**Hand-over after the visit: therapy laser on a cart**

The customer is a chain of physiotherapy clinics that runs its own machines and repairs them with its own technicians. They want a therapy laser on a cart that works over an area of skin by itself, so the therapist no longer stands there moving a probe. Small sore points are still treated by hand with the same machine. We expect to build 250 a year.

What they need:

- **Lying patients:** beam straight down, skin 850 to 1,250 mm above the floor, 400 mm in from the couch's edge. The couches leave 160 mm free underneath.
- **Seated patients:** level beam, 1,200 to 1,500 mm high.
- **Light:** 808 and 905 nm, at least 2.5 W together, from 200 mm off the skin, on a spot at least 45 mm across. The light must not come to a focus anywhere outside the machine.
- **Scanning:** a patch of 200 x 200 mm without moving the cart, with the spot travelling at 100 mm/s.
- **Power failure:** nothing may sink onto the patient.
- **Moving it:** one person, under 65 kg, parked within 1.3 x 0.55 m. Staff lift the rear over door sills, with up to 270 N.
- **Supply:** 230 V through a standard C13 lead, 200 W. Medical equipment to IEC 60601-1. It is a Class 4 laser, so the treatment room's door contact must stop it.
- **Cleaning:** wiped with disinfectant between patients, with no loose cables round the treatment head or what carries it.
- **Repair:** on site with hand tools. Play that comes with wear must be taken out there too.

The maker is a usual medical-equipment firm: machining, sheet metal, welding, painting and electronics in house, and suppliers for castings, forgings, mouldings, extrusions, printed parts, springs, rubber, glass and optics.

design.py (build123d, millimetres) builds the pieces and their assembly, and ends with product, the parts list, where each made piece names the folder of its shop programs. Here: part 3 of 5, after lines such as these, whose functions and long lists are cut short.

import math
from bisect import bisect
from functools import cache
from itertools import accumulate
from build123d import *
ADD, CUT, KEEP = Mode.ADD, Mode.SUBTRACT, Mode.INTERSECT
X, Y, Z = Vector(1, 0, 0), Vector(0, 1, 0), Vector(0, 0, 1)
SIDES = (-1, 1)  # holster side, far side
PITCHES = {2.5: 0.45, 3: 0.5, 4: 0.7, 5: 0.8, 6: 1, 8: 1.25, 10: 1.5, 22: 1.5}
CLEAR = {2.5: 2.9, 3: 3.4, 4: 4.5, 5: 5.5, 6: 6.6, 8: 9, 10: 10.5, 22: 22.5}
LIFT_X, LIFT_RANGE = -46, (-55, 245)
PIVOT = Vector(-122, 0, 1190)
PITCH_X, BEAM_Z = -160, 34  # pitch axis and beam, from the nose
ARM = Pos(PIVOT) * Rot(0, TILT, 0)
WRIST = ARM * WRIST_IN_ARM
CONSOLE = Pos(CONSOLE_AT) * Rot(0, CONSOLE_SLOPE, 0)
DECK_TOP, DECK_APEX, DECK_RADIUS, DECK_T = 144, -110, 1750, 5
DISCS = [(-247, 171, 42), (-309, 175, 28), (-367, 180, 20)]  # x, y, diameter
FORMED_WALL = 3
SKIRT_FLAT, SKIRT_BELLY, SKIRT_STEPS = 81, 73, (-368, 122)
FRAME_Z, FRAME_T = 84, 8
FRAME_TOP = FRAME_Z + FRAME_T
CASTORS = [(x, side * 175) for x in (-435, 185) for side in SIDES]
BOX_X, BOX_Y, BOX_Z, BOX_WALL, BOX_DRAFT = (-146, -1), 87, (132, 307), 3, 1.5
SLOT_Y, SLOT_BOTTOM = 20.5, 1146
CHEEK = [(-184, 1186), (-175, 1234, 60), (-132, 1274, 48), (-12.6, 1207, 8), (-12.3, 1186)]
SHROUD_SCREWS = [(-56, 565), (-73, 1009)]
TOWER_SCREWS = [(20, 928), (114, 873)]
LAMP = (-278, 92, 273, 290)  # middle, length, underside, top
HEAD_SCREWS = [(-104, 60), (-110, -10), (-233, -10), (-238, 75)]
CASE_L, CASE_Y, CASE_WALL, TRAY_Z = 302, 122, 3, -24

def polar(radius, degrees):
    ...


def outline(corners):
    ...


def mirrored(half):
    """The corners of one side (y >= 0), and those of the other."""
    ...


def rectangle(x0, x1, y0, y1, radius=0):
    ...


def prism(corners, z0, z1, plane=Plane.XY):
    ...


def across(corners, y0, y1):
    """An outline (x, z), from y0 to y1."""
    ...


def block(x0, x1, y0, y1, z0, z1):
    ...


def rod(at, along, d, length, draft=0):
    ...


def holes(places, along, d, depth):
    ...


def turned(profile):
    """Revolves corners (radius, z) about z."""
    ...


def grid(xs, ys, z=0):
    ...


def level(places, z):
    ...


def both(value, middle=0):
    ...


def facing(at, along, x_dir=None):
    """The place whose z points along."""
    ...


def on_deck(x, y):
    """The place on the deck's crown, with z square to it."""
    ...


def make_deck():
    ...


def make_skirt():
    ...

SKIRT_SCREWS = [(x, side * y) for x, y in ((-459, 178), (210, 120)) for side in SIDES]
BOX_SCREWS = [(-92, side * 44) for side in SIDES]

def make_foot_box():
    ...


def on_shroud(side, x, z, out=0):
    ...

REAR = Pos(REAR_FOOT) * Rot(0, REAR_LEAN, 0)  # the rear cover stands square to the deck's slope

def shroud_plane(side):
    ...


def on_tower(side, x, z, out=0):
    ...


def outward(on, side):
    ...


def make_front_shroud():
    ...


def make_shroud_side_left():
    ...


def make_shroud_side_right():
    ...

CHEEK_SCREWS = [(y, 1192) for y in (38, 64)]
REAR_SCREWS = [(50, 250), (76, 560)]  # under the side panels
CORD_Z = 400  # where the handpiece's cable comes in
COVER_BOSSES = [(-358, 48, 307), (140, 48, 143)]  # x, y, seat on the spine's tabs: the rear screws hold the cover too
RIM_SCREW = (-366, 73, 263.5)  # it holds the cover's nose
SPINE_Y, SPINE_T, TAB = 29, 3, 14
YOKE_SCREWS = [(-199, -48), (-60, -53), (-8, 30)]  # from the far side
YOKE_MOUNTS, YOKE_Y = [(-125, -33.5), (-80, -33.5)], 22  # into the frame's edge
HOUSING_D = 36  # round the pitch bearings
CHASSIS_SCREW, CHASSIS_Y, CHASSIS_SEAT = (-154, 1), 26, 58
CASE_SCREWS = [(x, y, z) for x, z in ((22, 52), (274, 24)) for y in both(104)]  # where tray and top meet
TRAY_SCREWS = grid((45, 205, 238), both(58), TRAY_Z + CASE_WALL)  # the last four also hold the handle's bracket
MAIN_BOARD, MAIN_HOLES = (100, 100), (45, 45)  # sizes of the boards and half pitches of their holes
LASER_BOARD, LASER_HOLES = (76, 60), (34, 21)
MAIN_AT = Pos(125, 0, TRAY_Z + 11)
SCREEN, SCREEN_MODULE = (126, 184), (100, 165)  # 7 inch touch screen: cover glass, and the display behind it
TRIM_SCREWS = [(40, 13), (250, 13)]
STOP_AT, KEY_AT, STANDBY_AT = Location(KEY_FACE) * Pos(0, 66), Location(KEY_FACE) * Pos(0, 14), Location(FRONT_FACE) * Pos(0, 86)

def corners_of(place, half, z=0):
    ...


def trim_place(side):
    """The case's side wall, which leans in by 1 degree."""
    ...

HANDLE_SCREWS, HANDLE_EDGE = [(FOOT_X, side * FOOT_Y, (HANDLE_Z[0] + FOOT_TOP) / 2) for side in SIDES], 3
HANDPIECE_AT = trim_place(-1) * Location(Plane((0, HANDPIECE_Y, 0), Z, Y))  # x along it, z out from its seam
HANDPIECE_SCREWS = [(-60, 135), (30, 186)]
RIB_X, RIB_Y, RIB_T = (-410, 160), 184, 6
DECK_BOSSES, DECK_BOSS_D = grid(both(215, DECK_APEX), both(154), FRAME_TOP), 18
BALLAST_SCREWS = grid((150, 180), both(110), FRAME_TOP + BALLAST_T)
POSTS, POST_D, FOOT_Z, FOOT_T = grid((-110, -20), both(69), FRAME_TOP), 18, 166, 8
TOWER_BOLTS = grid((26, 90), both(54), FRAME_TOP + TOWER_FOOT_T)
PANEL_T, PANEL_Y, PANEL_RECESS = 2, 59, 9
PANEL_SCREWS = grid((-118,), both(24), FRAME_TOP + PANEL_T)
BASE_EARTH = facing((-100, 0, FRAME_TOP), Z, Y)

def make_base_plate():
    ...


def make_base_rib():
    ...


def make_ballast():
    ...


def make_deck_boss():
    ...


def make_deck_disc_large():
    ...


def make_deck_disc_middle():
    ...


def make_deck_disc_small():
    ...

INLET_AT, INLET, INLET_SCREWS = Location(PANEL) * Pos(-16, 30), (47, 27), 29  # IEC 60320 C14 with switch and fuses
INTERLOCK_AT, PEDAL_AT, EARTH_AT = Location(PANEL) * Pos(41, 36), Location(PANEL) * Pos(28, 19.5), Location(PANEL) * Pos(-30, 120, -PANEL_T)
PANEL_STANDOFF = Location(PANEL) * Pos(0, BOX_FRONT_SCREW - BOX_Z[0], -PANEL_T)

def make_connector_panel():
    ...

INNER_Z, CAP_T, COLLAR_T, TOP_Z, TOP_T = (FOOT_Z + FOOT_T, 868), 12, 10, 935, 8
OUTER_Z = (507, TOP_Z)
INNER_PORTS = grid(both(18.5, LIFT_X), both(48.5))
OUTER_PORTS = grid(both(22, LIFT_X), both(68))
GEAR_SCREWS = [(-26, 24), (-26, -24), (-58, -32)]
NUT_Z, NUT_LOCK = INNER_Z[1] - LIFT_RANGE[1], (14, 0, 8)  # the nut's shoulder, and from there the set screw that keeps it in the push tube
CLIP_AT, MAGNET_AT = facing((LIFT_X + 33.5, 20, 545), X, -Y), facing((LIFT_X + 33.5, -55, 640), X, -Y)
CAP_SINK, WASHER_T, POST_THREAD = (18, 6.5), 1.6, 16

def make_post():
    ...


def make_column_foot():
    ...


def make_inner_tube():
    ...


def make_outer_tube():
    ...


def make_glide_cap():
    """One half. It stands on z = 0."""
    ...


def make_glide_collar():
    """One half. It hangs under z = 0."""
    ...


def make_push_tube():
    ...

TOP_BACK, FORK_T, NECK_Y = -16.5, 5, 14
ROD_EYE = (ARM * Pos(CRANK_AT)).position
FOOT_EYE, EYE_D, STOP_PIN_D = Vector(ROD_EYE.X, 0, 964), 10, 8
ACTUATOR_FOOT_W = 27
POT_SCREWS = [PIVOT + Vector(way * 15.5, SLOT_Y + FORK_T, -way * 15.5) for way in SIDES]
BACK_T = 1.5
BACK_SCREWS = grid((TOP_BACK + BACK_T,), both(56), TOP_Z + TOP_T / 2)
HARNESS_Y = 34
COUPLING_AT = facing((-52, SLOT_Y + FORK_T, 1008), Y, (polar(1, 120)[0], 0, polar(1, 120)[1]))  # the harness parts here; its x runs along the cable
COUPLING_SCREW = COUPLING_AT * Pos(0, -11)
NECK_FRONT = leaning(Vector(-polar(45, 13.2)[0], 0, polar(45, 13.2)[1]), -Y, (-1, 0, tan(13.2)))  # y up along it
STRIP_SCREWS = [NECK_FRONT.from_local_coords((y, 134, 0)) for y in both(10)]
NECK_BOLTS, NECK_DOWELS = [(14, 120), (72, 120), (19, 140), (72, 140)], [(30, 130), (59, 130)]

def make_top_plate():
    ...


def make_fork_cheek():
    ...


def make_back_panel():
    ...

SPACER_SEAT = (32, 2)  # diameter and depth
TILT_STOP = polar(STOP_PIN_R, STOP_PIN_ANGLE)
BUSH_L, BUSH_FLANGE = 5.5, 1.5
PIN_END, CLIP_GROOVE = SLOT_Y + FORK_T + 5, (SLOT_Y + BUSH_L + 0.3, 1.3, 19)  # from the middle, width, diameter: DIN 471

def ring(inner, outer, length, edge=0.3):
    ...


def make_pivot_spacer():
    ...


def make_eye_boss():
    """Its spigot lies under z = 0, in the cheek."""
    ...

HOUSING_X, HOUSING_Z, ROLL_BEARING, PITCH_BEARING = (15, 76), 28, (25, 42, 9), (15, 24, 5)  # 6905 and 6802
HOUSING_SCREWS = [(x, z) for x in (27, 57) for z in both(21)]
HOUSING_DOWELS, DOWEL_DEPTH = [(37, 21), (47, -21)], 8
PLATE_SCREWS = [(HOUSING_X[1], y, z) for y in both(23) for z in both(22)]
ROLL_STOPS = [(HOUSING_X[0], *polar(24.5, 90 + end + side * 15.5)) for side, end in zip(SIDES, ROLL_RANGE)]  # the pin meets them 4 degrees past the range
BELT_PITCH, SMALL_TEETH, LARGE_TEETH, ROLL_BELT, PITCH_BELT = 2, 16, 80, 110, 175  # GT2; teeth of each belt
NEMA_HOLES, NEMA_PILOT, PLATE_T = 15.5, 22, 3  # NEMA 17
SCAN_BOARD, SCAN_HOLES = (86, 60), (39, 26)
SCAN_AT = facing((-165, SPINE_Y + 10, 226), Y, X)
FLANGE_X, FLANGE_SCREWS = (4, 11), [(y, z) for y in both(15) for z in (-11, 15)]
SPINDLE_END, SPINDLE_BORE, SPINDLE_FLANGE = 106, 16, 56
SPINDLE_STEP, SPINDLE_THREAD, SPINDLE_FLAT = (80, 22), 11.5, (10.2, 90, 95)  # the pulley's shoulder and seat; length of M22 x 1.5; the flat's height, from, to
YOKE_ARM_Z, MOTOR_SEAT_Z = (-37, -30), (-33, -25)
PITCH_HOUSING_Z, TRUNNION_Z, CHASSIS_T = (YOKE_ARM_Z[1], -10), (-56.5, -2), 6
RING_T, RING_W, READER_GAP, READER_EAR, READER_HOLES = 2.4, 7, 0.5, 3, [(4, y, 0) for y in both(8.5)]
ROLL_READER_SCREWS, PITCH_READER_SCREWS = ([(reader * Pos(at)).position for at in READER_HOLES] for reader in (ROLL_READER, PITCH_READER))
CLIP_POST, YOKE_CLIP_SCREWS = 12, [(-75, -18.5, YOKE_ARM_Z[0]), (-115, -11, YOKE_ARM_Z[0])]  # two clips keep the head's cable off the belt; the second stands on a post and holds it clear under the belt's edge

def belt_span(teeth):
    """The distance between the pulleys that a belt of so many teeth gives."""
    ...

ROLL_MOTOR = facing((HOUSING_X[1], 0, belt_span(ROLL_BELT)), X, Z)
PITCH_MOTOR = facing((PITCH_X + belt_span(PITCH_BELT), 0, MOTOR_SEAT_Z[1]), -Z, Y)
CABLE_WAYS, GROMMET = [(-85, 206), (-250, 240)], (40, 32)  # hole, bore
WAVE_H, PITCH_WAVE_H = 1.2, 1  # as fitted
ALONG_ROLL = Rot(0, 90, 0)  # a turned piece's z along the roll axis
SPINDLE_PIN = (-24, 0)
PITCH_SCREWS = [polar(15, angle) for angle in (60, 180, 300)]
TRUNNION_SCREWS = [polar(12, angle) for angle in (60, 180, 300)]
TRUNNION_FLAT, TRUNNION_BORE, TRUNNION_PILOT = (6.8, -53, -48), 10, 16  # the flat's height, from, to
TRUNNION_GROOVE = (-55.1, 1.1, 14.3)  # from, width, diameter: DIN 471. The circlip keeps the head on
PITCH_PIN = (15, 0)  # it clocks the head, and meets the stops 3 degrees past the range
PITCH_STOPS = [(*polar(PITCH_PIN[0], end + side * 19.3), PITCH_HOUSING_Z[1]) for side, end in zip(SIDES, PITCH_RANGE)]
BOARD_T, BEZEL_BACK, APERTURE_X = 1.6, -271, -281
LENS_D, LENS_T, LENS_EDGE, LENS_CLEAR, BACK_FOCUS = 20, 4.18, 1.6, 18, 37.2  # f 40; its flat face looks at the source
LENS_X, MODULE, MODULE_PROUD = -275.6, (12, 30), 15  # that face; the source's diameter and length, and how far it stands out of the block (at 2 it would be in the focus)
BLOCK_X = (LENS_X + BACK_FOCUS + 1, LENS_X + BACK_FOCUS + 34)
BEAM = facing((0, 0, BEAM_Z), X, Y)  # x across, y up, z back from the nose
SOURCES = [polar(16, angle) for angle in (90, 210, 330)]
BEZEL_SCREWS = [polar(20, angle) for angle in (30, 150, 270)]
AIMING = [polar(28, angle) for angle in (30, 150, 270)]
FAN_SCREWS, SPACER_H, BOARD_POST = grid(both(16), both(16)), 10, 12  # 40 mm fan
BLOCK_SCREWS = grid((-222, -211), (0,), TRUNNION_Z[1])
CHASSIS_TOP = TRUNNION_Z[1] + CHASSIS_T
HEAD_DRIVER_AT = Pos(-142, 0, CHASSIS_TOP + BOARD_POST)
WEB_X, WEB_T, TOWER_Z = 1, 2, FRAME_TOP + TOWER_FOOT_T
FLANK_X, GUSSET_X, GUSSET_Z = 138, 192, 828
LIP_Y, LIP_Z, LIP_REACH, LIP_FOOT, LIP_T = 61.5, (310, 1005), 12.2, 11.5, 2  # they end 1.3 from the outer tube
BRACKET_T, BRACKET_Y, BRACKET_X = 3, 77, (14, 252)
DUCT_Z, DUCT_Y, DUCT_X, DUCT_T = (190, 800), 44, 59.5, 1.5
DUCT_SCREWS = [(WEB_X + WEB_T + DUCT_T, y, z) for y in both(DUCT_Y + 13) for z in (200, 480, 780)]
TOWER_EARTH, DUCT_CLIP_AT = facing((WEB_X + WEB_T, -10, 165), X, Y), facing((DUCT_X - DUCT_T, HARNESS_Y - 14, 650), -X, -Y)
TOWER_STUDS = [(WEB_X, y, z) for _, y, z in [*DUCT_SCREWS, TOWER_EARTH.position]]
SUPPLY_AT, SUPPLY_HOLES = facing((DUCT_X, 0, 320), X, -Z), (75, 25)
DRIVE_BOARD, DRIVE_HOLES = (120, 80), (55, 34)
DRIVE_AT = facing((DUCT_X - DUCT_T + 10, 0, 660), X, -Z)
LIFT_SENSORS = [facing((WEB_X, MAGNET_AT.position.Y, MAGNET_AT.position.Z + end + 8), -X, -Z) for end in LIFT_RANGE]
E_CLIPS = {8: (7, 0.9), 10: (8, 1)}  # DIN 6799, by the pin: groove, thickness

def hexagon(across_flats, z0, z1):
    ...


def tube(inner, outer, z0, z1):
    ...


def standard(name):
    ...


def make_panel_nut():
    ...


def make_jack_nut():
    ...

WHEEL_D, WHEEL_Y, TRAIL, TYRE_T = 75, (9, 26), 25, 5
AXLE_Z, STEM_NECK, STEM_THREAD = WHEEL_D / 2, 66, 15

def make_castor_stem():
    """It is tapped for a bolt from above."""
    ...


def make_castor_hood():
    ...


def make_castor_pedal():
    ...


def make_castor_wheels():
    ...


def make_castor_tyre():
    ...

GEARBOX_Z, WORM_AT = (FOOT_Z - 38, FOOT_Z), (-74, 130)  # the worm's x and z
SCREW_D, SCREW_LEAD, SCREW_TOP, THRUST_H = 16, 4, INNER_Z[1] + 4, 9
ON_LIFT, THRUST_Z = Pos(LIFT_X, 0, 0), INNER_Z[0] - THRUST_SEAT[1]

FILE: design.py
def make_lift_motor():
    (low, top), (x, z) = GEARBOX_Z, WORM_AT
    with BuildPart() as motor:
        add(prism([(-19, 31, 6), (-86, 31, 10), (-86, -28, 10), (-62, -39, 5), (-19, -31, 6)], low, top))
        add([rod((x, -24, z), Y, 28, 40), rod((x, 14, z), Y, 50, 56), rod((x, 70, z), Y, 34, 8)])
        holes([(LIFT_X, 0, low - 9)], Z, 20.1, 50)
        holes([(LIFT_X, 0, low + 11.9)], Z, 36.2, 12.2)
        holes(level(GEAR_SCREWS, low), Z, CLEAR[5], top - low)
    return motor.part


def make_lift_output():
    low, top = GEARBOX_Z
    with BuildPart() as output:
        turned([(0, low - 1), (10, low - 1), (10, low + 12), (18, low + 12), (18, low + 24), (10, low + 24), (10, top - 0.5), (0, top - 0.5)])
        add(rod((0, 0, low - 1), Z, 10.04, 40).intersect(block(-6, 4.02, -6, 6, low - 1, top)).solids(), mode=CUT)
    return output.part


def make_lead_screw():
    (low, top), shoulder = GEARBOX_Z, THRUST_Z + THRUST_H
    with BuildPart() as screw:
        turned([(0, low - 11), (4, low - 11), (4, low), (5, low), (5, top), (6, top), (6, shoulder), (SCREW_D / 2, shoulder), (SCREW_D / 2, SCREW_TOP - 2), (SCREW_D / 2 - 2, SCREW_TOP), (0, SCREW_TOP)])
        add(block(4, 6, -6, 6, low, top), mode=CUT)
    return screw.part


def make_lead_nut():
    r = SCREW_D / 2 + 0.1
    with BuildPart() as lead_nut:
        turned([(r, -30), (18, -30), (18, 0), (11, 0), (11, 16), (r, 16)])
        add([block(-20, 20, side * 16, side * 20, -30, 0) for side in SIDES], mode=CUT)
    return lead_nut.part


def make_thrust_race():
    return ring(13, 26, 2.6)


def make_thrust_washer():
    """The shaft washer, with the ring of balls under it."""
    with BuildPart() as washer:
        turned([(6, THRUST_H), (13, THRUST_H), (13, 6.4), (11.4, 6.4), (11.4, 2.62, 1.7), (7.6, 2.62, 1.7), (7.6, 6.4), (6, 6.4)])
    return washer.part


def make_screw_plug():
    with BuildPart() as plug:
        turned([(0, -14), (10, -14), (11, -13), (11, 0), (13.5, 0), (13.5, 4), (0, 4)])
        add(hexagon(10, -3.5, 4), mode=CUT)
    return plug.part


# ---- Bought: tilt drive
ACTUATOR_SHUT, ACTUATOR_STROKE, EYE_R = 185, 60, 10
ACTUATOR_L = ROD_EYE.Z - FOOT_EYE.Z


def make_actuator_case():
    with BuildPart() as case:
        add(across([(-EYE_R, 13), (-EYE_R, -EYE_R, EYE_R - 0.5), (EYE_R, -EYE_R, EYE_R - 0.5), (EYE_R, 13)], *both(ACTUATOR_FOOT_W / 2)))
        add(prism(rectangle(-57, 17, -19.5, 19.5, 15), 13, 42))
        add([rod((0, 0, 42), Z, 30, 104), rod((-38, 0, 42), Z, 38, 56)])
        holes([(0, 0, 44)], Z, 20.1, 110)
        holes([(0, -20, 0)], Y, EYE_D + 0.05, 40)
    return case.part


def make_actuator_rod():
    """Its origin is the eye."""
    with BuildPart() as ram:
        add(rod((0, 0, -22), -Z, 20, ACTUATOR_SHUT - 22 - 45))
        add(across([(-9, -22), (9, -22), (9, 9, 8.5), (-9, 9, 8.5)], -EYE_R, EYE_R))
        add(block(-12, 12, -4.2, 4.2, -20, 12), mode=CUT)
        holes([(0, -20, 0)], Y, EYE_D + 0.05, 40)
    return ram.part


def clevis_pin(d, grip):
    r, (groove, width) = d / 2 - 0.02, E_CLIPS[d]
    with BuildPart() as pin:
        turned([(0, -2), (d / 2 + 2, -2), (d / 2 + 2, 0), (r, 0), (r, grip), (groove / 2, grip), (groove / 2, grip + width + 0.05), (r, grip + width + 0.05), (r, grip + 2.5), (r - 0.7, grip + 3), (0, grip + 3)])
    return pin.part


FORK_Y = SLOT_Y + FORK_T
PIN_GRIPS = 2 * FORK_Y + 0.6, 2 * EYE_R + 0.1


def make_foot_pin():
    return clevis_pin(EYE_D, PIN_GRIPS[0])


def make_tilt_stop_pin():
    return clevis_pin(STOP_PIN_D, PIN_GRIPS[0])


def make_rod_pin():
    return clevis_pin(EYE_D, PIN_GRIPS[1])


def make_pivot_bush():
    with BuildPart() as bush:
        turned([(10, -BUSH_L), (11.2, -BUSH_L), (11.5, 0.5 - BUSH_L), (11.5, 0), (15, 0), (15, BUSH_FLANGE), (10, BUSH_FLANGE)])
    return bush.part


def circlip(d, t, band, lug):
    """DIN 471, in a groove of diameter d."""
    with BuildPart() as clip:
        add([tube(d, d + 2 * band, 0, t), block(-1.45 * lug, 1.45 * lug, -d / 2 - lug, -d / 2, 0, t)])
        add(block(*both(0.45 * lug), -d, 0, 0, t), mode=CUT)
        holes(grid(both(0.95 * lug), (-(d + lug) / 2,)), Z, lug / 2, t)
    return clip.part


def make_circlip():
    return circlip(CLIP_GROOVE[2], 1.2, 2.5, 4)


def make_trunnion_circlip():
    return circlip(TRUNNION_GROOVE[2], 1, 2, 3.6)


POT_AT = facing(PIVOT + Y * FORK_Y, Y, POT_SCREWS[0] - POT_SCREWS[1])
POT_EAR = (POT_SCREWS[0] - POT_SCREWS[1]).length / 2

def make_tilt_sensor():
    with BuildPart() as sensor:
        add([prism(rectangle(*both(POT_EAR + 4.5), -5, 5, 4), 0, 3), rod((0, 0, 0), Z, 34, 18)])
        holes([(0, 0, 0)], Z, 30, 5.5)
        holes([(0, 0, 0)], Z, 12.2, 18)
        holes([(0, 0, 8.9)], Z, 20.2, 3.2)
        holes(grid(both(POT_EAR), (0,)), Z, CLEAR[3], 3)
    return sensor.part


def make_tilt_sensor_rotor():
    with BuildPart() as rotor:
        add([rod((0, 0, 7.1), Z, 12, 10), rod((0, 0, 9), Z, 20, 3)])
        add(rod((0, 0, 7), Z, 6.04, 12).intersect(block(-4, 4, -4, 1.52, 0, 20)).solids(), mode=CUT)
    return rotor.part


# ---- Bought: wrist drives
STEPPER_SIDE, STEPPER_L, BRAKE = 42.3, 40, (38, 14)  # springs shut the brake when the current is off
LAND, GROOVE, BELT_BACK, BELT_W = 0.254, 0.75, 0.376, 6  # GT2: from the pitch line in, from there in, and from the pitch line out
ROLL_BELT_X, PITCH_BELT_Z = HOUSING_X[1] + 8.5, YOKE_ARM_Z[0] - 5.5
ROLL_BELT_AT = facing((ROLL_BELT_X, 0, 0), X, Z)  # x toward the motor, z away from the bearings
PITCH_BELT_AT = facing((PITCH_X, 0, PITCH_BELT_Z), -Z, X)
HUB_SCREW_Z, HUB_WAYS = 8, (X, Y)


def make_stepper():
    half, length = STEPPER_SIDE / 2, STEPPER_L
    with BuildPart() as motor:
        for z0, z1, corner in ((-8, 0, 4.5), (9 - length, -8, 6), (-length, 9 - length, 4.5)):
            add(prism(mirrored([(half, half - corner), (half - corner, half), (corner - half, half), (-half, half - corner)]), z0, z1))
        add([rod((0, 0, 0), Z, NEMA_PILOT, 2), block(half, half + 5, -8, 8, -length, 7 - length), rod((0, 0, -length), -Z, *BRAKE)])
        holes(grid(both(NEMA_HOLES), both(NEMA_HOLES)), -Z, 3, 4.5)
        holes([(0, 0, 2)], -Z, 5.06, 28)
        holes([(0, 0, -8.95)], -Z, 22.2, 14.1)
    return motor.part


def make_stepper_rotor():
    with BuildPart() as rotor:
        add([rod((0, 0, -25), Z, 5, 49), rod((0, 0, -9), -Z, 22, 14)])
        add(block(2, 3, -3, 3, 6, 24), mode=CUT)
    return rotor.part


def pulley(teeth, bore, flange_d, hub, screw):
    """The belt's middle is z = 0, the hub (diameter, length) lies above."""
    r = teeth * BELT_PITCH / math.tau - LAND
    tooth = [(-0.66, r), (-0.45, r - GROOVE), (0.45, r - GROOVE), (0.66, r)]
    with BuildPart() as wheel:
        add(prism([polar(radius, 360 * k / teeth + math.degrees(s / r)) for k in range(teeth) for s, radius in tooth], -3.5, 3.5))
        add([rod((0, 0, -4.5), Z, flange_d, 1), rod((0, 0, 3.5), Z, flange_d, 1), rod((0, 0, 4.5), Z, *hub)])
        holes([(0, 0, -12)], Z, bore, 24)
        for way in HUB_WAYS:
            holes([(0, 0, HUB_SCREW_Z)], way, screw, hub[0])
    return wheel.part


def make_motor_pulley():
    return pulley(SMALL_TEETH, 5, 13, (13, 6), 3)


def make_roll_pulley():
    return pulley(LARGE_TEETH, SPINDLE_STEP[1], 55, (36, 7), 4)


def make_pitch_pulley():
    return pulley(LARGE_TEETH, PITCH_BEARING[0], 55, (26, 7), 4)


def belt_path(teeth):
    """The pulleys' pitch radii, the lean of the runs, and a run's length."""
    large, small, span = LARGE_TEETH * BELT_PITCH / math.tau, SMALL_TEETH * BELT_PITCH / math.tau, belt_span(teeth)
    lean = math.asin((large - small) / span)
    return large, small, lean, span * math.cos(lean)


def belt(teeth):
    """A tooth lies on -x, behind the large pulley."""
    (large, small, lean, run), span = belt_path(teeth), belt_span(teeth)

    def point(s, out):
        wrap = large * (math.pi / 2 + lean)
        if s < 0 or s > teeth * BELT_PITCH / 2:
            x, y = point(-s if s < 0 else teeth * BELT_PITCH - s, out)
            return x, -y
        if s < wrap:
            return polar(large + out, 180 - math.degrees(s / large))
        if s < wrap + run:
            return (large + out) * math.sin(lean) + (s - wrap) * math.cos(lean), (large + out) * math.cos(lean) - (s - wrap) * math.sin(lean)
        x, y = polar(small + out, 90 - math.degrees(lean + (s - wrap - run) / small))
        return span + x, y

    tooth = [(-0.6, -LAND), (-0.35, -LAND - GROOVE + 0.05), (0.35, -LAND - GROOVE + 0.05), (0.6, -LAND)]
    a, b = [(x + (r + BELT_BACK) * math.sin(lean), (r + BELT_BACK) * math.cos(lean)) for x, r in ((0, large), (span, small))]
    with BuildPart() as loop:
        with BuildSketch():
            with BuildLine():
                Line(a, b)
                ThreePointArc(b, (span + small + BELT_BACK, 0), (b[0], -b[1]))
                Line((b[0], -b[1]), (a[0], -a[1]))
                ThreePointArc((a[0], -a[1]), (-large - BELT_BACK, 0), a)
            make_face()
            add(outline([point(k * BELT_PITCH + s, out) for k in range(teeth) for s, out in tooth]), mode=CUT)
        extrude(amount=BELT_W / 2, both=True)
    return loop.part


def make_roll_belt():
    return belt(ROLL_BELT)


def make_pitch_belt():
    return belt(PITCH_BELT)


def races(bearing):
    """Inner ring, and outer ring with its shields."""
    bore, outside, width = bearing
    land, groove, lip = (bore + 0.315 * (outside - bore)) / 2, (bore + 0.2 * (outside - bore)) / 2, (bore + 0.72 * (outside - bore)) / 2
    with BuildPart() as inner:
        turned([(bore / 2, 0, 0.3), (land, 0), (land, width / 3), (groove, width / 2), (land, 2 * width / 3), (land, width), (bore / 2, width, 0.3)])
    with BuildPart() as outer:
        turned([(outside / 2, 0, 0.3), (outside / 2, width, 0.3), (lip, width), (lip, width - 0.3), (land + 0.03, width - 0.3), (land + 0.03, 2 * width / 3), (groove + 0.03, width / 2), (land + 0.03, width / 3),
                (land + 0.03, 0.3), (lip, 0.3), (lip, 0)])
    return inner.part, outer.part


def make_wave_washer():
    return ring(25.3, 35, WAVE_H, 0)


def make_pitch_wave_washer():
    return ring(15.3, 18.6, PITCH_WAVE_H, 0)


def make_roll_encoder_ring():
    return ring(SPINDLE_FLANGE + 0.06, SPINDLE_FLANGE + 2 * RING_T, RING_W)


def make_pitch_encoder_ring():
    return ring(HOUSING_D + 0.06, HOUSING_D + 2 * RING_T, RING_W)


READER_BODY = (6.5, 10, 9.5)


def make_encoder_reader():
    with BuildPart() as reader:
        add([prism(rectangle(0, 8, -12, 12, 1.5), 0, READER_EAR), block(0, READER_BODY[0], *both(READER_BODY[1] / 2), 0, READER_BODY[2])])
        holes(READER_HOLES, Z, 3.2, READER_EAR)
    return reader.part


def make_hall_sensor():
    """A screw lug, and the sensing head toward +x."""
    with BuildPart() as sensor:
        add([prism(rectangle(-4, 4, -4, 4, 1), 0, 2), block(4, 12, -4, 4, 0, 7)])
        holes([(0, 0, 0)], Z, 3.2, 2)
    return sensor.part


# ---- Bought: electrics and optics
HARNESS_D, TILT_CABLE_D, CLIP_REACH = 6, 5, 14


def make_cable_clip():
    with BuildPart() as clip:
        add([across(rectangle(-CLIP_REACH - 7.4, -CLIP_REACH + 7.4, 0, 8.6, 4), -5, 5), block(-CLIP_REACH, 5, -5, 5, 0, 2.4)])
        add(across(rectangle(-CLIP_REACH - 6.2, -CLIP_REACH + 6.2, 1.2, 7.4, 2.9), -5, 5), mode=CUT)
        holes([(0, 0, 0)], Z, CLEAR[3], 3)
    return clip.part


HEAD_CABLE_D, YOKE_CLIP_T, YOKE_CLIP_EYE = 3.5, 1.6, (-7.5, 0, 2.8)  # the clip's tab, and the middle of its loop


def make_yoke_clip():
    x, _, z = YOKE_CLIP_EYE
    with BuildPart() as clip:
        add([rod((x, -3.5, z), Y, 2 * z - 0.2, 7), block(x, 3.5, -3.5, 3.5, 0, YOKE_CLIP_T)])
        holes([(x, -3.5, z)], Y, HEAD_CABLE_D + 0.3, 7)
        holes([(0, 0, 0)], Z, 3.2, YOKE_CLIP_T)
    return clip.part


COUPLING_L, COUPLING_CABLE = 30, HARNESS_Y + 3 - FORK_Y  # its length, and the cable's height over the cheek


def make_harness_coupling():
    """Plug and socket, latched together."""
    with BuildPart() as coupling:
        add([block(*both(COUPLING_L / 2), *both(6), 0, COUPLING_CABLE + 5), prism(rectangle(-5, 5, -15, -4, 1.5), 0, 2), block(-3, 11, -2.5, 2.5, COUPLING_CABLE + 5, COUPLING_CABLE + 7)])
        holes([(COUPLING_AT.inverse() * COUPLING_SCREW).position], Z, CLEAR[3], 2)
    return coupling.part


def make_grommet():
    hole, bore = GROMMET[0] / 2, GROMMET[1] / 2
    with BuildPart() as grommet:
        turned([(bore, -2.5, 2), (hole + 3, -2.5, 1), (hole + 3, 0), (hole, 0), (hole, SPINE_T), (hole + 3, SPINE_T), (hole + 3, SPINE_T + 2.5, 1), (bore, SPINE_T + 2.5, 2)])
    return grommet.part


def make_mains_inlet():
    with BuildPart() as inlet:
        add([prism(mirrored([(INLET_SCREWS + 4.5, 4, 3), (25, 15.5, 2), (-25, 15.5, 2), (-INLET_SCREWS - 4.5, 4, 3)]), 0, 2.5), prism(rectangle(*both(INLET[0] / 2), *both(INLET[1] / 2), 1), -24, 0)])
        add(prism([(2, -12), (22, -12, 1), (22, 12, 1), (2, 12)], 2.5, 4))
        add(prism(mirrored([(20.5, 7), (15.5, 12.2), (4.2, 12.2, 2)]), -14, 4), mode=CUT)  # IEC 60320 C14
        add([block(x - 2, x + 2, y - 1, y + 1, -14, 0) for x, y in ((10, -7), (10, 7), (14, 0))])
        add(across([(-21, 2.5), (-8, 2.5), (-8, 4), (-14.5, 4), (-21, 6)], -9.5, 9.5))  # rocker
        holes(grid(both(INLET_SCREWS), (0,)), Z, CLEAR[3], 3)
    return inlet.part


def make_interlock_socket():
    with BuildPart() as socket:
        turned([(0, -12), (6, -12), (6, -7), (8, -7), (8, 0), (9.5, 0), (9.5, 2.5), (8, 2.5), (8, 9), (6.6, 9), (6.6, 1), (0, 1)])
    return socket.part


def make_interlock_plug():
    with BuildPart() as plug:
        turned([(0, 1), (6.45, 1), (6.45, 9), (8, 9), (8, 3), (9.5, 3), (9.5, 14), (8, 14), (8, 17), (8.5, 17), (8.5, 44), (7.5, 48), (0, 48)])
    return plug.part


def make_interlock_boot():
    with BuildPart() as boot:
        turned([(0, 48), (7, 48), (3.5, 84, 2), (0, 84)])
    return boot.part


TAG_T, TOOTHED_T = 0.8, 0.6


def make_toothed_washer():
    """Its teeth bite into a pad that is masked bare, under each earth tag."""
    with BuildPart() as washer:
        add(tube(4.3, 8, 0, TOOTHED_T))
        add([Rot(0, 0, 45 * k) * block(3.1, 5, -0.5, 0.5, 0, TOOTHED_T) for k in range(8)], mode=CUT)
    return washer.part


def make_earth_tag():
    with BuildPart() as tag:
        add([tube(4.3, 8.5, 0, TAG_T), block(3, 9, -2, 2, 0, TAG_T), rod((8, 0, 2.45), X, 4.9, 10.5)])
    return tag.part


def make_power_supply():
    with BuildPart() as supply:
        add(block(*both(107.5), *both(57.5), 0, 30))
        add(block(90.5, 108, *both(45), 14, 30), mode=CUT)
        add([block(92, 104, y - 0.6, y + 0.6, 14, 20) for y in range(-38, 39, 19)])  # terminal block
        add(block(90, 107.5, *both(44), 22, 23.5))  # its cover
        add([block(x - 2, x + 2, -45, 45, 29, 30) for x in range(-90, 80, 12)], mode=CUT)
        holes(grid(both(SUPPLY_HOLES[0]), both(SUPPLY_HOLES[1])), Z, 4, 4.2)
    return supply.part


def make_touch_screen():
    with BuildPart() as screen:
        add([prism(rectangle(*both(SCREEN[0] / 2), *both(SCREEN[1] / 2), 4), 0, 1.8), block(*both(SCREEN_MODULE[0] / 2), *both(SCREEN_MODULE[1] / 2), -6, 0)])
    return screen.part


def panel_switch(front):
    with BuildPart() as switch:
        turned([(0, -28), (7, -28), (7, -10), (8, -10), (8, 0), *front])
    return switch.part


def make_stop_switch():
    return panel_switch([(10, 0), (10, 5), (6, 5), (6, 13), (0, 13)])


def make_stop_button():
    with BuildPart() as button:
        turned([(0, 13), (15, 13), (15, 22, 3), (8, 27, 8), (0, 27)])
    return button.part


def make_key_switch():
    with BuildPart() as switch:
        add(panel_switch([(9.5, 0), (9.5, 2), (8, 4), (0, 4)]))
        add(across([(-3.5, 4), (3.5, 4), (3.5, 9), (10, 12, 3), (10, 28, 6), (-10, 28, 6), (-10, 12, 3), (-3.5, 9)], -1, 1))
    return switch.part


def make_standby_switch():
    return panel_switch([(9.5, 0), (9.5, 2), (7, 2), (7, 4, 1), (0, 4)])


def make_stylus():
    with BuildPart() as stylus:
        turned([(0, -48), (1, -48), (4, -36), (4, 0), (5, 0), (5, 12), (2.6, 62, 2), (0, 62)])
    return stylus.part


def make_laser_module():
    with BuildPart() as module:
        r, length = MODULE[0] / 2 - 0.05, MODULE[1]
        turned([(0, 1), (3.5, 1), (3.5, 0), (r - 0.4, 0), (r, 0.4), (r, length), (2.5, length), (2.5, length + 4), (0, length + 4)])
    return module.part


def make_lens():
    with BuildPart() as lens:
        with BuildSketch(Plane.XZ):
            with BuildLine():
                Polyline((0, LENS_T), (0, 0), (LENS_D / 2, 0), (LENS_D / 2, LENS_EDGE))
                TangentArc((0, LENS_T), (LENS_D / 2, LENS_EDGE), tangent=(1, 0))
            make_face()
        revolve(axis=Axis.Z)
    return lens.part


def make_light_pipe():
    """Its dome throws the light of the diode behind it as a spot."""
    with BuildPart() as pipe:
        with BuildSketch(Plane.XZ):
            with BuildLine():
                Polyline((0, 0), (0, 8), (2.5, 8), (2.5, 1))
                TangentArc((0, 0), (2.5, 1), tangent=(1, 0))
            make_face()
        revolve(axis=Axis.Z)
    return pipe.part


FAN_T = 10


def make_fan():
    with BuildPart() as fan:
        add(prism(rectangle(-20, 20, -20, 20, 3), 0, FAN_T))
        holes([(0, 0, 0)], Z, 37.4, FAN_T)
        holes(FAN_SCREWS, Z, 3.5, FAN_T)
        add([rod((0, 0, 0), Z, 21, FAN_T - 0.5), *(Rot(0, 0, 120 * k) * block(9, 19.5, -1, 1, 0, 2) for k in range(3))])
        add([Rot(0, 0, 360 * k / 7) * Pos(0, 0, 6) * Rot(35, 0, 0) * block(9, 17.6, -4, 4, -0.4, 0.4) for k in range(7)])
    return fan.part


def make_arm_lamp():
    with BuildPart() as lamp:
        add([block(-25, 25, -4.2, -3, 4, 12), block(-25, -19, -7, -4.2, 5, 11)])
    return lamp.part


def make_handpiece_source():
    with BuildPart() as source:
        turned([(0, 4), (6.5, 4), (6.5, 7), (8, 7), (9, 4), (9, -4), (7, -4), (7, -45), (0, -45)])
    return source.part


def make_trigger():
    with BuildPart() as trigger:
        turned([(0, -17), (5, -17), (5, -8), (6, -8), (6, 1.5), (7, 1.5), (7, 3), (4.5, 3), (4.5, 5, 1), (0, 5)])
    return trigger.part


def make_handpiece_boot():
    ribs = [(5.5 - 0.3 * k - deep, 20 + 7 * k + along) for k in range(5) for deep, along in ((0, 0), (0, 5), (0.9, 5), (0.9, 7))]
    with BuildPart() as boot:
        turned([(3, -4), (7, -4), (7, 0), (5, 0), (5, 20), *ribs[:-2], (3, ribs[-3][1])])  # its collar takes the cable's pull
    return boot.part


# ---- Where the copies stand
def seats(places, along, frame=Location()):
    """Places whose z points along: for a screw, out of the work."""
    return [frame * facing(at, along) for at in places]


def each_side(places):
    return [at for side in SIDES for at in places(side)]


def shifted(places, z):
    return [at * Pos(0, 0, z) for at in places]


def flip(places):
    return [at * Rot(180, 0, 0) for at in places]


def on_cover(on, places, out):
    return each_side(lambda side: seats([on(side, x, z, out) for x, z in places], outward(on, side)))


def motor_pulley_at(teeth):
    """Turned so that its grooves meet the belt's teeth."""
    return Pos(belt_span(teeth), 0, 0) * Rot(0, 0, 180 / SMALL_TEETH * (teeth % 2))


def hub_screws(at, length, *tips):
    return [at * facing(way * (tip + length) + Z * HUB_SCREW_Z, way) for way, tip in zip(HUB_WAYS, tips)]


ROLL_DRIVE, PITCH_DRIVE = WRIST * ROLL_BELT_AT, WRIST * PITCH_BELT_AT
ROLL_PINION = ROLL_DRIVE * motor_pulley_at(ROLL_BELT)
PITCH_PINION = PITCH_DRIVE * motor_pulley_at(PITCH_BELT) * Rot(180, 0, 0)
ON_PITCH, ON_BEAM = WRIST * Pos(PITCH_X, 0, 0), WRIST * BEAM
PIECE = CONSOLE * HANDPIECE_AT
GLAND_AT = REAR * facing((157.7, 0, CORD_Z), X)
SWITCHES = [CONSOLE * at for at in (STOP_AT, KEY_AT, STANDBY_AT)]
CAP_SEATS, COLLAR_SEATS = seats(level(INNER_PORTS, INNER_Z[1] + CAP_T - CAP_SINK[1]), Z), seats(level(OUTER_PORTS, OUTER_Z[0] - COLLAR_T), -Z)
LAMPS = [ARM * Pos(LAMP[0], side * 100, LAMP[2]) * Rot(0, 0, 90 - 90 * side) for side in SIDES]
PINS = [facing(eye - Y * (PIN_GRIPS[k] - 0.1) / 2, Y) for eye, k in ((FOOT_EYE, 0), (ROD_EYE, 1), ((ARM * Pos(TILT_STOP[0], 0, TILT_STOP[1])).position, 0))]
WHEELS = [facing((x + TRAIL, y, AXLE_Z), Y, X) for x, y in CASTORS]
ROLL_RACES = [WRIST * ALONG_ROLL * Pos(0, 0, z) for z in (HOUSING_X[0] + 2, HOUSING_X[1] - ROLL_BEARING[2])]
PITCH_RACES = [ON_PITCH * Pos(0, 0, z) for z in (PITCH_HOUSING_Z[0] - 3, PITCH_HOUSING_Z[1] - 2 - PITCH_BEARING[2])]
FAN_AT = ON_BEAM * Pos(0, 0, BLOCK_X[1] + SPACER_H)
EARTH_PADS = [EARTH_AT * Rot(180, 0, 90), BASE_EARTH, TOWER_EARTH]
EARTH_TAGS = shifted(EARTH_PADS, TOOTHED_T)
YOKE_CLIPS = [WRIST * facing(Vector(at) - Z * post, -Z, Y) for at, post in zip(YOKE_CLIP_SCREWS, (0, CLIP_POST))]

PLACES = {
    "Base rib": [Pos(0, y, 0) for y in both(RIB_Y)],
    "Tower gusset": [Pos(0, on_tower(side, FLANK_X, 0, -FORMED_WALL - BRACKET_T / 2).Y, 0) for side in SIDES],
    "Column lip": [Pos(WEB_X, side * LIP_Y, sum(LIP_Z) / 2) * Rot(90 - 90 * side, 0, 0) for side in SIDES],
    "Deck boss": [Pos(at) * Rot(0, 0, 180 * (at[0] > DECK_APEX)) for at in DECK_BOSSES],
    **{f"Deck disc {size}": [Location(on_deck(x, side * y)) for side in SIDES] for size, (x, y, _) in zip(("large", "middle", "small"), DISCS)},
    **{f"Castor {part}": [Pos(x, y, 0) for x, y in CASTORS] for part in ("stem", "hood", "pedal")},
    "Castor wheels": WHEELS, "Castor tyre": WHEELS + flip(WHEELS),
    "Post": [Pos(at) for at in POSTS],
    **{name: [Pos(LIFT_X, 0, z) * Rot(0, 0, turn) for turn in (180, 0)] for name, z in (("Glide cap", INNER_Z[1]), ("Glide collar", OUTER_Z[0]))},
    "Fork cheek": [Pos(0, y, 0) for y in both(SLOT_Y + FORK_T / 2)],
    "Pivot bush": each_side(lambda side: seats([PIVOT + Y * side * SLOT_Y], Y * -side)),
    "Pivot spacer": each_side(lambda side: seats([PIVOT + Y * side * (NECK_Y - SPACER_SEAT[1])], Y * side)),
    "Circlip": each_side(lambda side: [facing(PIVOT + Y * side * CLIP_GROOVE[0], Y * side, X * side)]),
    "Eye boss": each_side(lambda side: seats([FOOT_EYE + Y * side * SLOT_Y], Y * -side)),
    "Neck packer": [ARM * Pos(0, y, 0) for y in (-SPINE_Y, NECK_Y)],
    "Lamp lens": LAMPS, "Arm lamp": LAMPS,
    "Roll inner ring": ROLL_RACES, "Roll outer ring": ROLL_RACES, "Pitch inner ring": PITCH_RACES, "Pitch outer ring": PITCH_RACES,
    "Yoke clip": YOKE_CLIPS,
    "Earth washer": EARTH_PADS, "Earth tag": EARTH_TAGS,
    "Grommet": [ARM * facing((x, SPINE_Y, z), Y) for x, z in CABLE_WAYS],
    "Lift sensor": LIFT_SENSORS,
    "Panel nut": [INTERLOCK_AT * Pos(0, 0, -PANEL_T - 2.5), *shifted(SWITCHES, -CASE_WALL - 2.5)],
    "Board spacer": corners_of(WRIST * HEAD_DRIVER_AT, LASER_HOLES, -BOARD_POST), "Fan spacer": [FAN_AT * Pos(x, y, -SPACER_H) for x, y, _ in FAN_SCREWS],
    "Laser module": [ON_BEAM * Pos(x, y, BLOCK_X[0] - MODULE_PROUD) for x, y in SOURCES],
    "Lens": flip([ON_BEAM * Pos(x, y, LENS_X) for x, y in SOURCES]),
    "Light pipe": [ON_BEAM * Pos(x, y, APERTURE_X) for x, y in AIMING],
}

# Set screws, and the screws of column, shoulder, motors and wrist that go into metal, are fitted with thread lock.
STANDARD = {  # name: standard part, places
    "Deck screw": ("TAPPING 4.2x22", seats(level(DECK_BOSSES, FRAME_Z), -Z)),
    "Skirt screw": ("ISO7380 M5x10", seats(level(SKIRT_SCREWS, SKIRT_FLAT), -Z)),
    "Castor bolt": ("ISO4762 M10x20", seats(level(CASTORS, FRAME_TOP), Z)),
    "Ballast screw": ("ISO7380 M8x22", seats(BALLAST_SCREWS, Z)),
    "Post foot screw": ("ISO10642 M8x20", seats(level(POSTS, FRAME_Z), -Z)),
    "Post screw": ("ISO4762 M8x20", seats(level(POSTS, INNER_Z[0]), Z)),
    "Column screw": ("ISO4762 M8x30", seats(level(INNER_PORTS, FOOT_Z), -Z)),
    "Gearbox screw": ("ISO4762 M5x45", seats(level(GEAR_SCREWS, GEARBOX_Z[0]), -Z)),
    "Lead screw nut": ("ISO10511 M8", seats([(LIFT_X, 0, GEARBOX_Z[0] - 1)], -Z)),
    "Lead nut screw": ("ISO4026 M3x3", seats([NUT_LOCK], X, Pos(LIFT_X, 0, NUT_Z))),
    "Panel screw": ("ISO4762 M5x10", seats(PANEL_SCREWS, Z)),
    "Inlet screw": ("ISO7380 M3x6", [INLET_AT * Pos(x, 0, 2.5) for x in both(INLET_SCREWS)]),
    "Pedal socket": ("JACK 5.5x2.1", [PEDAL_AT]),
    "Inlet nut": ("CLINCH M3", flip([INLET_AT * Pos(x, 0, -PANEL_T) for x in both(INLET_SCREWS)])),
    "Earth stud": ("STUD M4x10", flip(shifted([EARTH_AT], PANEL_T))),
    "Earth nut": ("ISO10511 M4", shifted(EARTH_TAGS[:1], TAG_T)),
    "Earth screw": ("ISO7380 M4x8", shifted(EARTH_TAGS[1:2], TAG_T)),
    "Box nut": ("CLINCH M4", seats(level(BOX_SCREWS, BOX_Z[1] - BOX_WALL - PANEL_T), -Z)),
    "Panel standoff": ("STANDOFF M4x8", [PANEL_STANDOFF]),
    "Box screw": ("ISO7380 M4x8", [*seats(level(BOX_SCREWS, BOX_Z[1]), Z), PANEL_STANDOFF * Pos(0, 0, PANEL_T + PANEL_RECESS)]),
    "Cap washer": ("ISO7089 M8", CAP_SEATS),
    "Cap screw": ("ISO7380 M8x25", shifted(CAP_SEATS, WASHER_T)),
    "Collar washer": ("ISO7089 M6", COLLAR_SEATS),
    "Collar screw": ("ISO4762 M6x25", shifted(COLLAR_SEATS, WASHER_T)),
    "Top plate screw": ("ISO4762 M6x25", seats(level(OUTER_PORTS, TOP_Z + TOP_T), Z)),
    "Lift magnet": ("MAGNET 10x3", [MAGNET_AT]),
    "Clip screw": ("ISO7380 M3x5", shifted([CLIP_AT], 2.4)),
    "Duct clip screw": ("ISO7380 M3x6", shifted([DUCT_CLIP_AT], 2.4)),
    "Duct clip nut": ("CLINCH M3", flip(shifted([DUCT_CLIP_AT], -DUCT_T))),
    "Coupling screw": ("ISO7380 M3x6", shifted([COUPLING_SCREW], 2)),
    "Foot clip": ("DIN6799 8", shifted(PINS[:1], PIN_GRIPS[0])),
    "Rod clip": ("DIN6799 8", shifted(PINS[1:2], PIN_GRIPS[1])),
    "Tilt stop clip": ("DIN6799 7", shifted(PINS[2:], PIN_GRIPS[0])),
    "Tilt sensor screw": ("ISO4762 M3x8", seats([at + Y * 3 for at in POT_SCREWS], Y)),
    "Back screw": ("ISO7380 M4x8", seats(BACK_SCREWS, X)),
    "Shoulder nut": ("CLINCH M3", each_side(lambda side: seats([(TOP_BACK, side * y, z) for y, z in CHEEK_SCREWS], -X))),
    "Shroud nut": ("CLINCH M4", flip(on_cover(on_shroud, SHROUD_SCREWS[1:], -FORMED_WALL - BACK_T))),
    "Shoulder screw": ("ISO7380 M3x6", each_side(lambda side: seats([(CHEEK[-1][0] - 0.08, side * y, z) for y, z in CHEEK_SCREWS], X))),
    "Shroud screw": ("ISO7380 M4x12", on_cover(on_shroud, SHROUD_SCREWS, 2)),
    "Pivot set screw": ("ISO4026 M6x16", seats([(0, 0, -25)], -Z, ARM)),
    "Strip screw": ("ISO7380 M3x8", seats([at + NECK_FRONT.z_dir * 2 for at in STRIP_SCREWS], NECK_FRONT.z_dir, ARM)),
    "Neck bolt": ("ISO4762 M6x75", seats([(x, -SPINE_Y - SPINE_T, z) for x, z in NECK_BOLTS], -Y, ARM)),
    "Neck nut": ("ISO10511 M6", seats([(x, SPINE_Y + SPINE_T, z) for x, z in NECK_BOLTS], Y, ARM)),
    "Neck dowel": ("ISO2338 6x70", seats([(x, 35, z) for x, z in NECK_DOWELS], -Y, ARM)),
    "Housing dowel": ("ISO2338 4x12", each_side(lambda side: seats([(x, side * (SPINE_Y - DOWEL_DEPTH), z) for x, z in HOUSING_DOWELS], Y * side, WRIST))),
    "Housing screw": ("ISO4762 M5x10", each_side(lambda side: seats([(x, side * (SPINE_Y + SPINE_T), z) for x, z in HOUSING_SCREWS], Y * side, WRIST))),
    "Scan standoff": ("STANDOFF M3x10", corners_of(ARM * SCAN_AT, SCAN_HOLES, -10)),
    "Scan board screw": ("ISO7380 M3x6", corners_of(ARM * SCAN_AT, SCAN_HOLES, BOARD_T)),
    "Canopy screw": ("TAPPING 4.2x22", each_side(lambda side: seats([(x, side * y, z - SPINE_T) for x, y, z in COVER_BOSSES[:1]], -Z, ARM))),
    "Arm cover screw": ("TAPPING 4.2x22", each_side(lambda side: seats([(x, side * y, z - SPINE_T - 3) for x, y, z in COVER_BOSSES[1:]], -Z, ARM))),
    "Rim screw": ("TAPPING 2.9x13", seats([(RIM_SCREW[0], side * RIM_SCREW[1], RIM_SCREW[2]) for side in SIDES], -Z, ARM)),
    "Plate screw": ("ISO7380 M4x10", seats([(x + PLATE_T, y, z) for x, y, z in PLATE_SCREWS], X, WRIST)),
    "Roll motor screw": ("ISO7380 M3x6", corners_of(WRIST * ROLL_MOTOR, (NEMA_HOLES, NEMA_HOLES), PLATE_T)),
    "Roll stop": ("ISO4762 M3x6", seats(ROLL_STOPS, -X, WRIST)),
    "Roll stop pin": ("ISO2338 4x10", [WRIST * ALONG_ROLL * Pos(*SPINDLE_PIN, FLANGE_X[0])]),
    "Roll reader screw": ("ISO7380 M3x8", seats([at - X * READER_EAR for at in ROLL_READER_SCREWS], -X, WRIST)),
    "Roll pinion screw": ("ISO4026 M3x4", hub_screws(ROLL_PINION, 4, 2, 2.5)),
    "Roll pulley screw": ("ISO4026 M4x6", hub_screws(ROLL_DRIVE, 6, SPINDLE_FLAT[0], SPINDLE_STEP[1] / 2)),
    "Flange screw": ("ISO4762 M4x14", seats([(-4, y, z) for y, z in FLANGE_SCREWS], -X, WRIST)),
    "Pitch housing screw": ("ISO10642 M3x12", seats(level(PITCH_SCREWS, YOKE_ARM_Z[0]), -Z, ON_PITCH)),
    "Pitch motor screw": ("ISO4762 M3x12", corners_of(WRIST * PITCH_MOTOR, (NEMA_HOLES, NEMA_HOLES), MOTOR_SEAT_Z[1] - MOTOR_SEAT_Z[0])),
    "Pitch reader screw": ("ISO7380 M3x8", seats([at - Z * READER_EAR for at in PITCH_READER_SCREWS], -Z, WRIST)),
    "Pitch pinion screw": ("ISO4026 M3x4", hub_screws(PITCH_PINION, 4, 2, 2.5)),
    "Pitch pulley screw": ("ISO4026 M4x5", hub_screws(PITCH_DRIVE, 5, TRUNNION_FLAT[0], PITCH_BEARING[0] / 2)),
    "Pitch stop": ("ISO4762 M3x6", seats(PITCH_STOPS, Z, ON_PITCH)),
    "Pitch stop pin": ("ISO2338 3x10", [ON_PITCH * Pos(*PITCH_PIN, PITCH_HOUSING_Z[1] + 1)]),
    "Yoke clip screw": ("ISO7380 M3x8", shifted(YOKE_CLIPS[:1], YOKE_CLIP_T)),
    "Clip post screw": ("ISO7380 M3x20", shifted(YOKE_CLIPS[1:], YOKE_CLIP_T)),
    "Yoke screw": ("TAPPING 2.9x13", seats([(x, 4, z) for x, z in YOKE_SCREWS], Y, WRIST)),
    "Yoke mount screw": ("ISO4762 M3x8", seats([(x, YOKE_Y + 3, z) for x, z in YOKE_MOUNTS], Y, WRIST)),
    "Trunnion screw": ("ISO4762 M3x10", seats(level(TRUNNION_SCREWS, CHASSIS_TOP), Z, ON_PITCH)),
    "Block screw": ("ISO10642 M4x12", seats(BLOCK_SCREWS, -Z, WRIST)),

    "Bezel screw": ("ISO4762 M3x50", seats(level(BEZEL_SCREWS, APERTURE_X), -Z, ON_BEAM)),
    "Fan screw": ("ISO7380 M3x25", [FAN_AT * Pos(x, y, FAN_T) for x, y, _ in FAN_SCREWS]),
    "Head board screw": ("ISO7380 M3x20", corners_of(WRIST * HEAD_DRIVER_AT, LASER_HOLES, BOARD_T)),
    "Head screw": ("TAPPING 2.9x13", seats([(x, -4, z) for x, z in HEAD_SCREWS], -Y, WRIST)),
    "Chassis screw": ("ISO4762 M3x40", each_side(lambda side: seats([(CHASSIS_SCREW[0], side * CHASSIS_SEAT, CHASSIS_SCREW[1])], Y * side, WRIST))),
    "Tower bolt": ("ISO4762 M8x14", seats(TOWER_BOLTS, Z)),
    "Tower standoff": ("STANDOFF M4x5", on_cover(on_tower, TOWER_SCREWS, -FORMED_WALL - WEB_T)),
    "Tower screw": ("ISO7380 M4x8", on_cover(on_tower, TOWER_SCREWS, 4)),
    "Rear nut": ("CLINCH M3", flip(on_cover(on_tower, REAR_SCREWS, -FORMED_WALL - WEB_T))),
    "Rear screw": ("ISO10642 M3x8", on_cover(on_tower, REAR_SCREWS, 0)),
    "Side magnet": ("MAGNET 10x2", on_cover(on_tower, REAR_SCREWS, 0)),
    "Tower stud": ("STUD M4x10", seats(TOWER_STUDS, X)),
    "Tower nut": ("ISO10511 M4", [*seats(DUCT_SCREWS, X), *shifted(EARTH_TAGS[2:], TAG_T)]),
    "Supply screw": ("ISO7380 M4x5", flip(corners_of(SUPPLY_AT, SUPPLY_HOLES, -DUCT_T))),
    "Drive standoff": ("STANDOFF M3x10", corners_of(DRIVE_AT, DRIVE_HOLES, -10)),
    "Drive board screw": ("ISO7380 M3x6", corners_of(DRIVE_AT, DRIVE_HOLES, BOARD_T)),
    "Lift sensor screw": ("ISO7380 M3x4", shifted(LIFT_SENSORS, 2)),
    "Gland": ("GLAND M12", [GLAND_AT]),
    "Tray nut": ("CLINCH M5", seats(level(TRAY_SCREWS, TRAY_Z - BRACKET_T), -Z, CONSOLE)),
    "Tray screw": ("ISO7380 M5x8", seats(TRAY_SCREWS[:2], Z, CONSOLE)),
    "Bracket screw": ("ISO4762 M5x12", shifted(seats(TRAY_SCREWS[2:], Z, CONSOLE), BRACKET_T)),
    "Console board screw": ("TAPPING 2.9x9.5", corners_of(CONSOLE * MAIN_AT, MAIN_HOLES, BOARD_T)),
    "Case screw": ("TAPPING 3.5x16", seats([(x, y, z - 3) for x, y, z in CASE_SCREWS], -Z, CONSOLE)),
    "Trim screw": ("TAPPING 3.5x16", each_side(lambda side: seats([(x, -side * CASE_WALL, z) for x, z in TRIM_SCREWS], Y * -side, CONSOLE * trim_place(side)))),
    "Handle screw": ("ISO4762 M6x16", shifted(seats(HANDLE_SCREWS, -X, CONSOLE), BRACKET_T)),
    "Handpiece screw": ("TAPPING 2.9x13", seats(level(HANDPIECE_SCREWS, -4), -Z, PIECE)),
}
PLACES.update({name: places for name, (_, places) in STANDARD.items()})


def placed(name, piece=None):
    piece = piece or standard(STANDARD[name][0])
    return [at * piece for at in PLACES[name]]


def copies(names):
    """Every copy of the pieces in a list of names; a name with its number is that copy."""
    return [copy for name in names.split(", ") for copy in ([name] if name[-1].isdigit() else [f"{name}-{k + 1}" for k in range(len(PLACES.get(name, [0])))])]


# ---- Words of the product
def xyz(vector):
    return [round(v, 4) + 0 for v in vector]


def way_of(frame, along):
    return (frame * Pos(along)).position - frame.position


def put(names, way=Z, travel=60, frame=Location()):
    return {"put": [names] if names[0] == "@" else copies(names), "from": xyz(way_of(frame, Vector(way).normalized())), "travel": travel}


def driven(names, travel=None, way=1):
    """Steps for parts that come in along their own axes."""
    steps = {}
    for name in names.split(", "):
        length = float(STANDARD[name][0].split("x")[-1]) if name in STANDARD and "x" in STANDARD[name][0] else 10
        for copy, at in zip(copies(name), PLACES[name]):
            step = put(copy, Z * way, travel or length + 3, at)
            steps.setdefault((name, *step["from"]), {**step, "put": []})["put"].append(copy)
    return list(steps.values())


def led_in(name, out, aside):
    """Screws that reach their holes from aside."""
    return [{"put": [copy], "path": [xyz(way_of(at, Z * out)), xyz(aside(at.position))]} for copy, at in zip(copies(name), PLACES[name])]


def from_sides(names, travel=60, frame=Location()):
    return [put(copy, Y * side, travel, frame) for side, copy in zip(SIDES, copies(names))]


def group(name, *steps):
    return {"group": name, "steps": list(steps)}


def first(name):
    return {"put": copies(name)}


def joined(how, *pairs):
    return [[a, b, how] for ones, others in pairs for k, a in enumerate(copies(ones)) for b in [copies(others)[k * len(copies(others)) // len(copies(ones))]]]


def thread(male, d, pitch, start, end):
    return {"male": male, "d": d, "pitch": pitch, "from": list(start), "to": list(end)}


def tapped(d, places, along, depth):
    return [thread(False, d, PITCHES[d], at, Vector(at) + along * depth) for at in places]


def made(material, finish, *names):
    return {name: {"folder": name.lower().replace(" ", "_"), "material": material, "finish": finish} for name in names}


def bought(name, material, finish, grams, *threads, **more):
    return {"bought": name, "material": material, "finish": finish, "grams": grams, **({"threads": list(threads)} if threads else {}), **more}


def panel_thread(d=16, pitch=1, length=8):
    return thread(True, d, pitch, (0, 0, 0), (0, 0, 1 - length))


def hinge(name, on, moves, frame, axis=Z, **more):
    return {"name": name, "type": "hinge", "on": on, "moves": moves, "at": xyz(frame.position), "axis": xyz(way_of(frame, axis)), **more}


def cable(d, *runs, finish="black rubber"):
    """Runs of (body, frame, points)."""
    spots = [(body, (frame * Pos(at)).position) for body, frame, *points in runs for at in points]
    ways = [sum(((b[1] - a[1]).normalized() for a, b in zip(spots[max(k - 1, 0):k + 1], spots[max(k - 1, 0) + 1:k + 2])), Vector()).normalized() for k in range(len(spots))]
    return {"d": d, "finish": finish, "through": [[body, xyz(at), xyz(way)] for (body, at), way in zip(spots, ways)]}


IVORY, SILVER, VIOLET, GRAPHITE, NAVY, EARTH = "#dedcd6", "#a9adbd", "#6a5acd", "#44484f", "#1e222c", "#b5c928 plastic"
CASTOR = "twin-wheel castor 75, spindle tapped M10, with brake for wheels and swivel, 60 kg"
LIFT_MOTOR = "worm gear motor 24 V 60 W, 20:1, 225 rpm, 2 N m, hollow shaft, with Hall encoder"
LEAD_SCREW = "lead screw Tr16 x 4 with machined end and acetal nut, self-locking"
ACTUATOR = "electric linear actuator 24 V, 1500 N, holds 3500 N, 7 mm/s, stroke 60, eyes 10, self-locking, with end switches"
STEPPER = "stepper motor NEMA 17, 40 long, 0.42 N m, 1 A, with spring-applied brake 0.3 N m 24 V 5 W, and plug"
ENCODERS = [f"absolute magnetic ring encoder, bore {bore}, 17 bit, SSI, 5 V, with reader" for bore in (SPINDLE_FLANGE, HOUSING_D)]
TILT_SENSOR, THRUST = "hollow-shaft potentiometer 10k, 6 mm D bore", "axial ball bearing 12 x 26 x 9, caged"
HALL, STOP = "Hall sensor 5 to 24 V with screw lug", "latching stop button for a 16 mm hole, 2 NC, 24 V 3 A"
INTERLOCK_PLUG = "door interlock plug with M16x1 coupling ring, 4 contacts, bridged in pairs"
HERE = Location()

if __name__ == "__main__":
    assembly = Compound(children=[
        HERE * make_base_plate(),  # Base plate-1
        *placed("Base rib", make_base_rib()),  # Base rib
        HERE * make_ballast(),  # Ballast-1
        HERE * make_deck(),  # Deck-1
        *placed("Deck boss", make_deck_boss()),  # Deck boss
        *placed("Deck disc large", make_deck_disc_large()),  # Deck disc large
        *placed("Deck disc middle", make_deck_disc_middle()),  # Deck disc middle
        *placed("Deck disc small", make_deck_disc_small()),  # Deck disc small
        HERE * make_skirt(),  # Skirt-1
        *placed("Castor stem", make_castor_stem()),  # Castor stem
        *placed("Castor hood", make_castor_hood()),  # Castor hood
        *placed("Castor pedal", make_castor_pedal()),  # Castor pedal
        *placed("Castor wheels", make_castor_wheels()),  # Castor wheels
        *placed("Castor tyre", make_castor_tyre()),  # Castor tyre
        *placed("Post", make_post()),  # Post
        HERE * make_column_foot(),  # Column foot-1
        HERE * make_inner_tube(),  # Inner tube-1
        *placed("Glide cap", make_glide_cap()),  # Glide cap
        HERE * make_lift_motor(),  # Lift motor-1
        ON_LIFT * make_lift_output(),  # Lift motor output-1
        ON_LIFT * make_lead_screw(),  # Lead screw-1
        Pos(LIFT_X, 0, THRUST_Z) * make_thrust_race(),  # Thrust race-1
        Pos(LIFT_X, 0, THRUST_Z) * make_thrust_washer(),  # Thrust washer-1
        HERE * make_connector_panel(),  # Connector panel-1
        INLET_AT * make_mains_inlet(),  # Mains inlet-1
        INTERLOCK_AT * make_interlock_socket(),  # Interlock socket-1
        INTERLOCK_AT * make_interlock_plug(),  # Interlock plug-1
        INTERLOCK_AT * make_interlock_boot(),  # Interlock boot-1
        *placed("Panel nut", make_panel_nut()),  # Panel nut
        PEDAL_AT * Pos(0, 0, -PANEL_T - 2) * make_jack_nut(),  # Pedal socket nut-1
        *placed("Earth washer", make_toothed_washer()),  # Earth washer
        *placed("Earth tag", make_earth_tag()),  # Earth tag
        HERE * make_foot_box(),  # Foot box-1
        Pos(LIFT_X, 0, NUT_Z) * make_lead_nut(),  # Lead nut-1
        Pos(LIFT_X, 0, NUT_Z) * make_push_tube(),  # Push tube-1
        Pos(LIFT_X, 0, TOP_Z + TOP_T) * make_screw_plug(),  # Push tube plug-1
        HERE * make_outer_tube(),  # Outer tube-1
        *placed("Glide collar", make_glide_collar()),  # Glide collar
        CLIP_AT * make_cable_clip(),  # Cable clip-1
        DUCT_CLIP_AT * make_cable_clip(),  # Duct clip-1
        COUPLING_AT * make_harness_coupling(),  # Harness coupling-1
        *placed("Grommet", make_grommet()),  # Grommet
        HERE * make_top_plate(),  # Top plate-1
        *placed("Fork cheek", make_fork_cheek()),  # Fork cheek
        *placed("Pivot bush", make_pivot_bush()),  # Pivot bush
        *placed("Pivot spacer", make_pivot_spacer()),  # Pivot spacer
        *placed("Eye boss", make_eye_boss()),  # Eye boss
        Pos(FOOT_EYE) * make_actuator_case(),  # Tilt actuator-1
        Pos(ROD_EYE) * make_actuator_rod(),  # Tilt actuator rod-1
        PINS[0] * make_foot_pin(),  # Foot pin-1
        PINS[2] * make_tilt_stop_pin(),  # Tilt stop pin-1
        PINS[1] * make_rod_pin(),  # Rod pin-1
        POT_AT * make_tilt_sensor(),  # Tilt sensor-1
        ARM * facing((0, FORK_Y, 0), Y, X) * make_tilt_sensor_rotor(),  # Tilt sensor rotor-1
        HERE * make_back_panel(),  # Back panel-1
        HERE * make_front_shroud(),  # Front shroud-1
        Location(shroud_plane(-1)) * make_shroud_side_left(),  # Shroud side left-1
        Location(shroud_plane(1)) * make_shroud_side_right(),  # Shroud side right-1
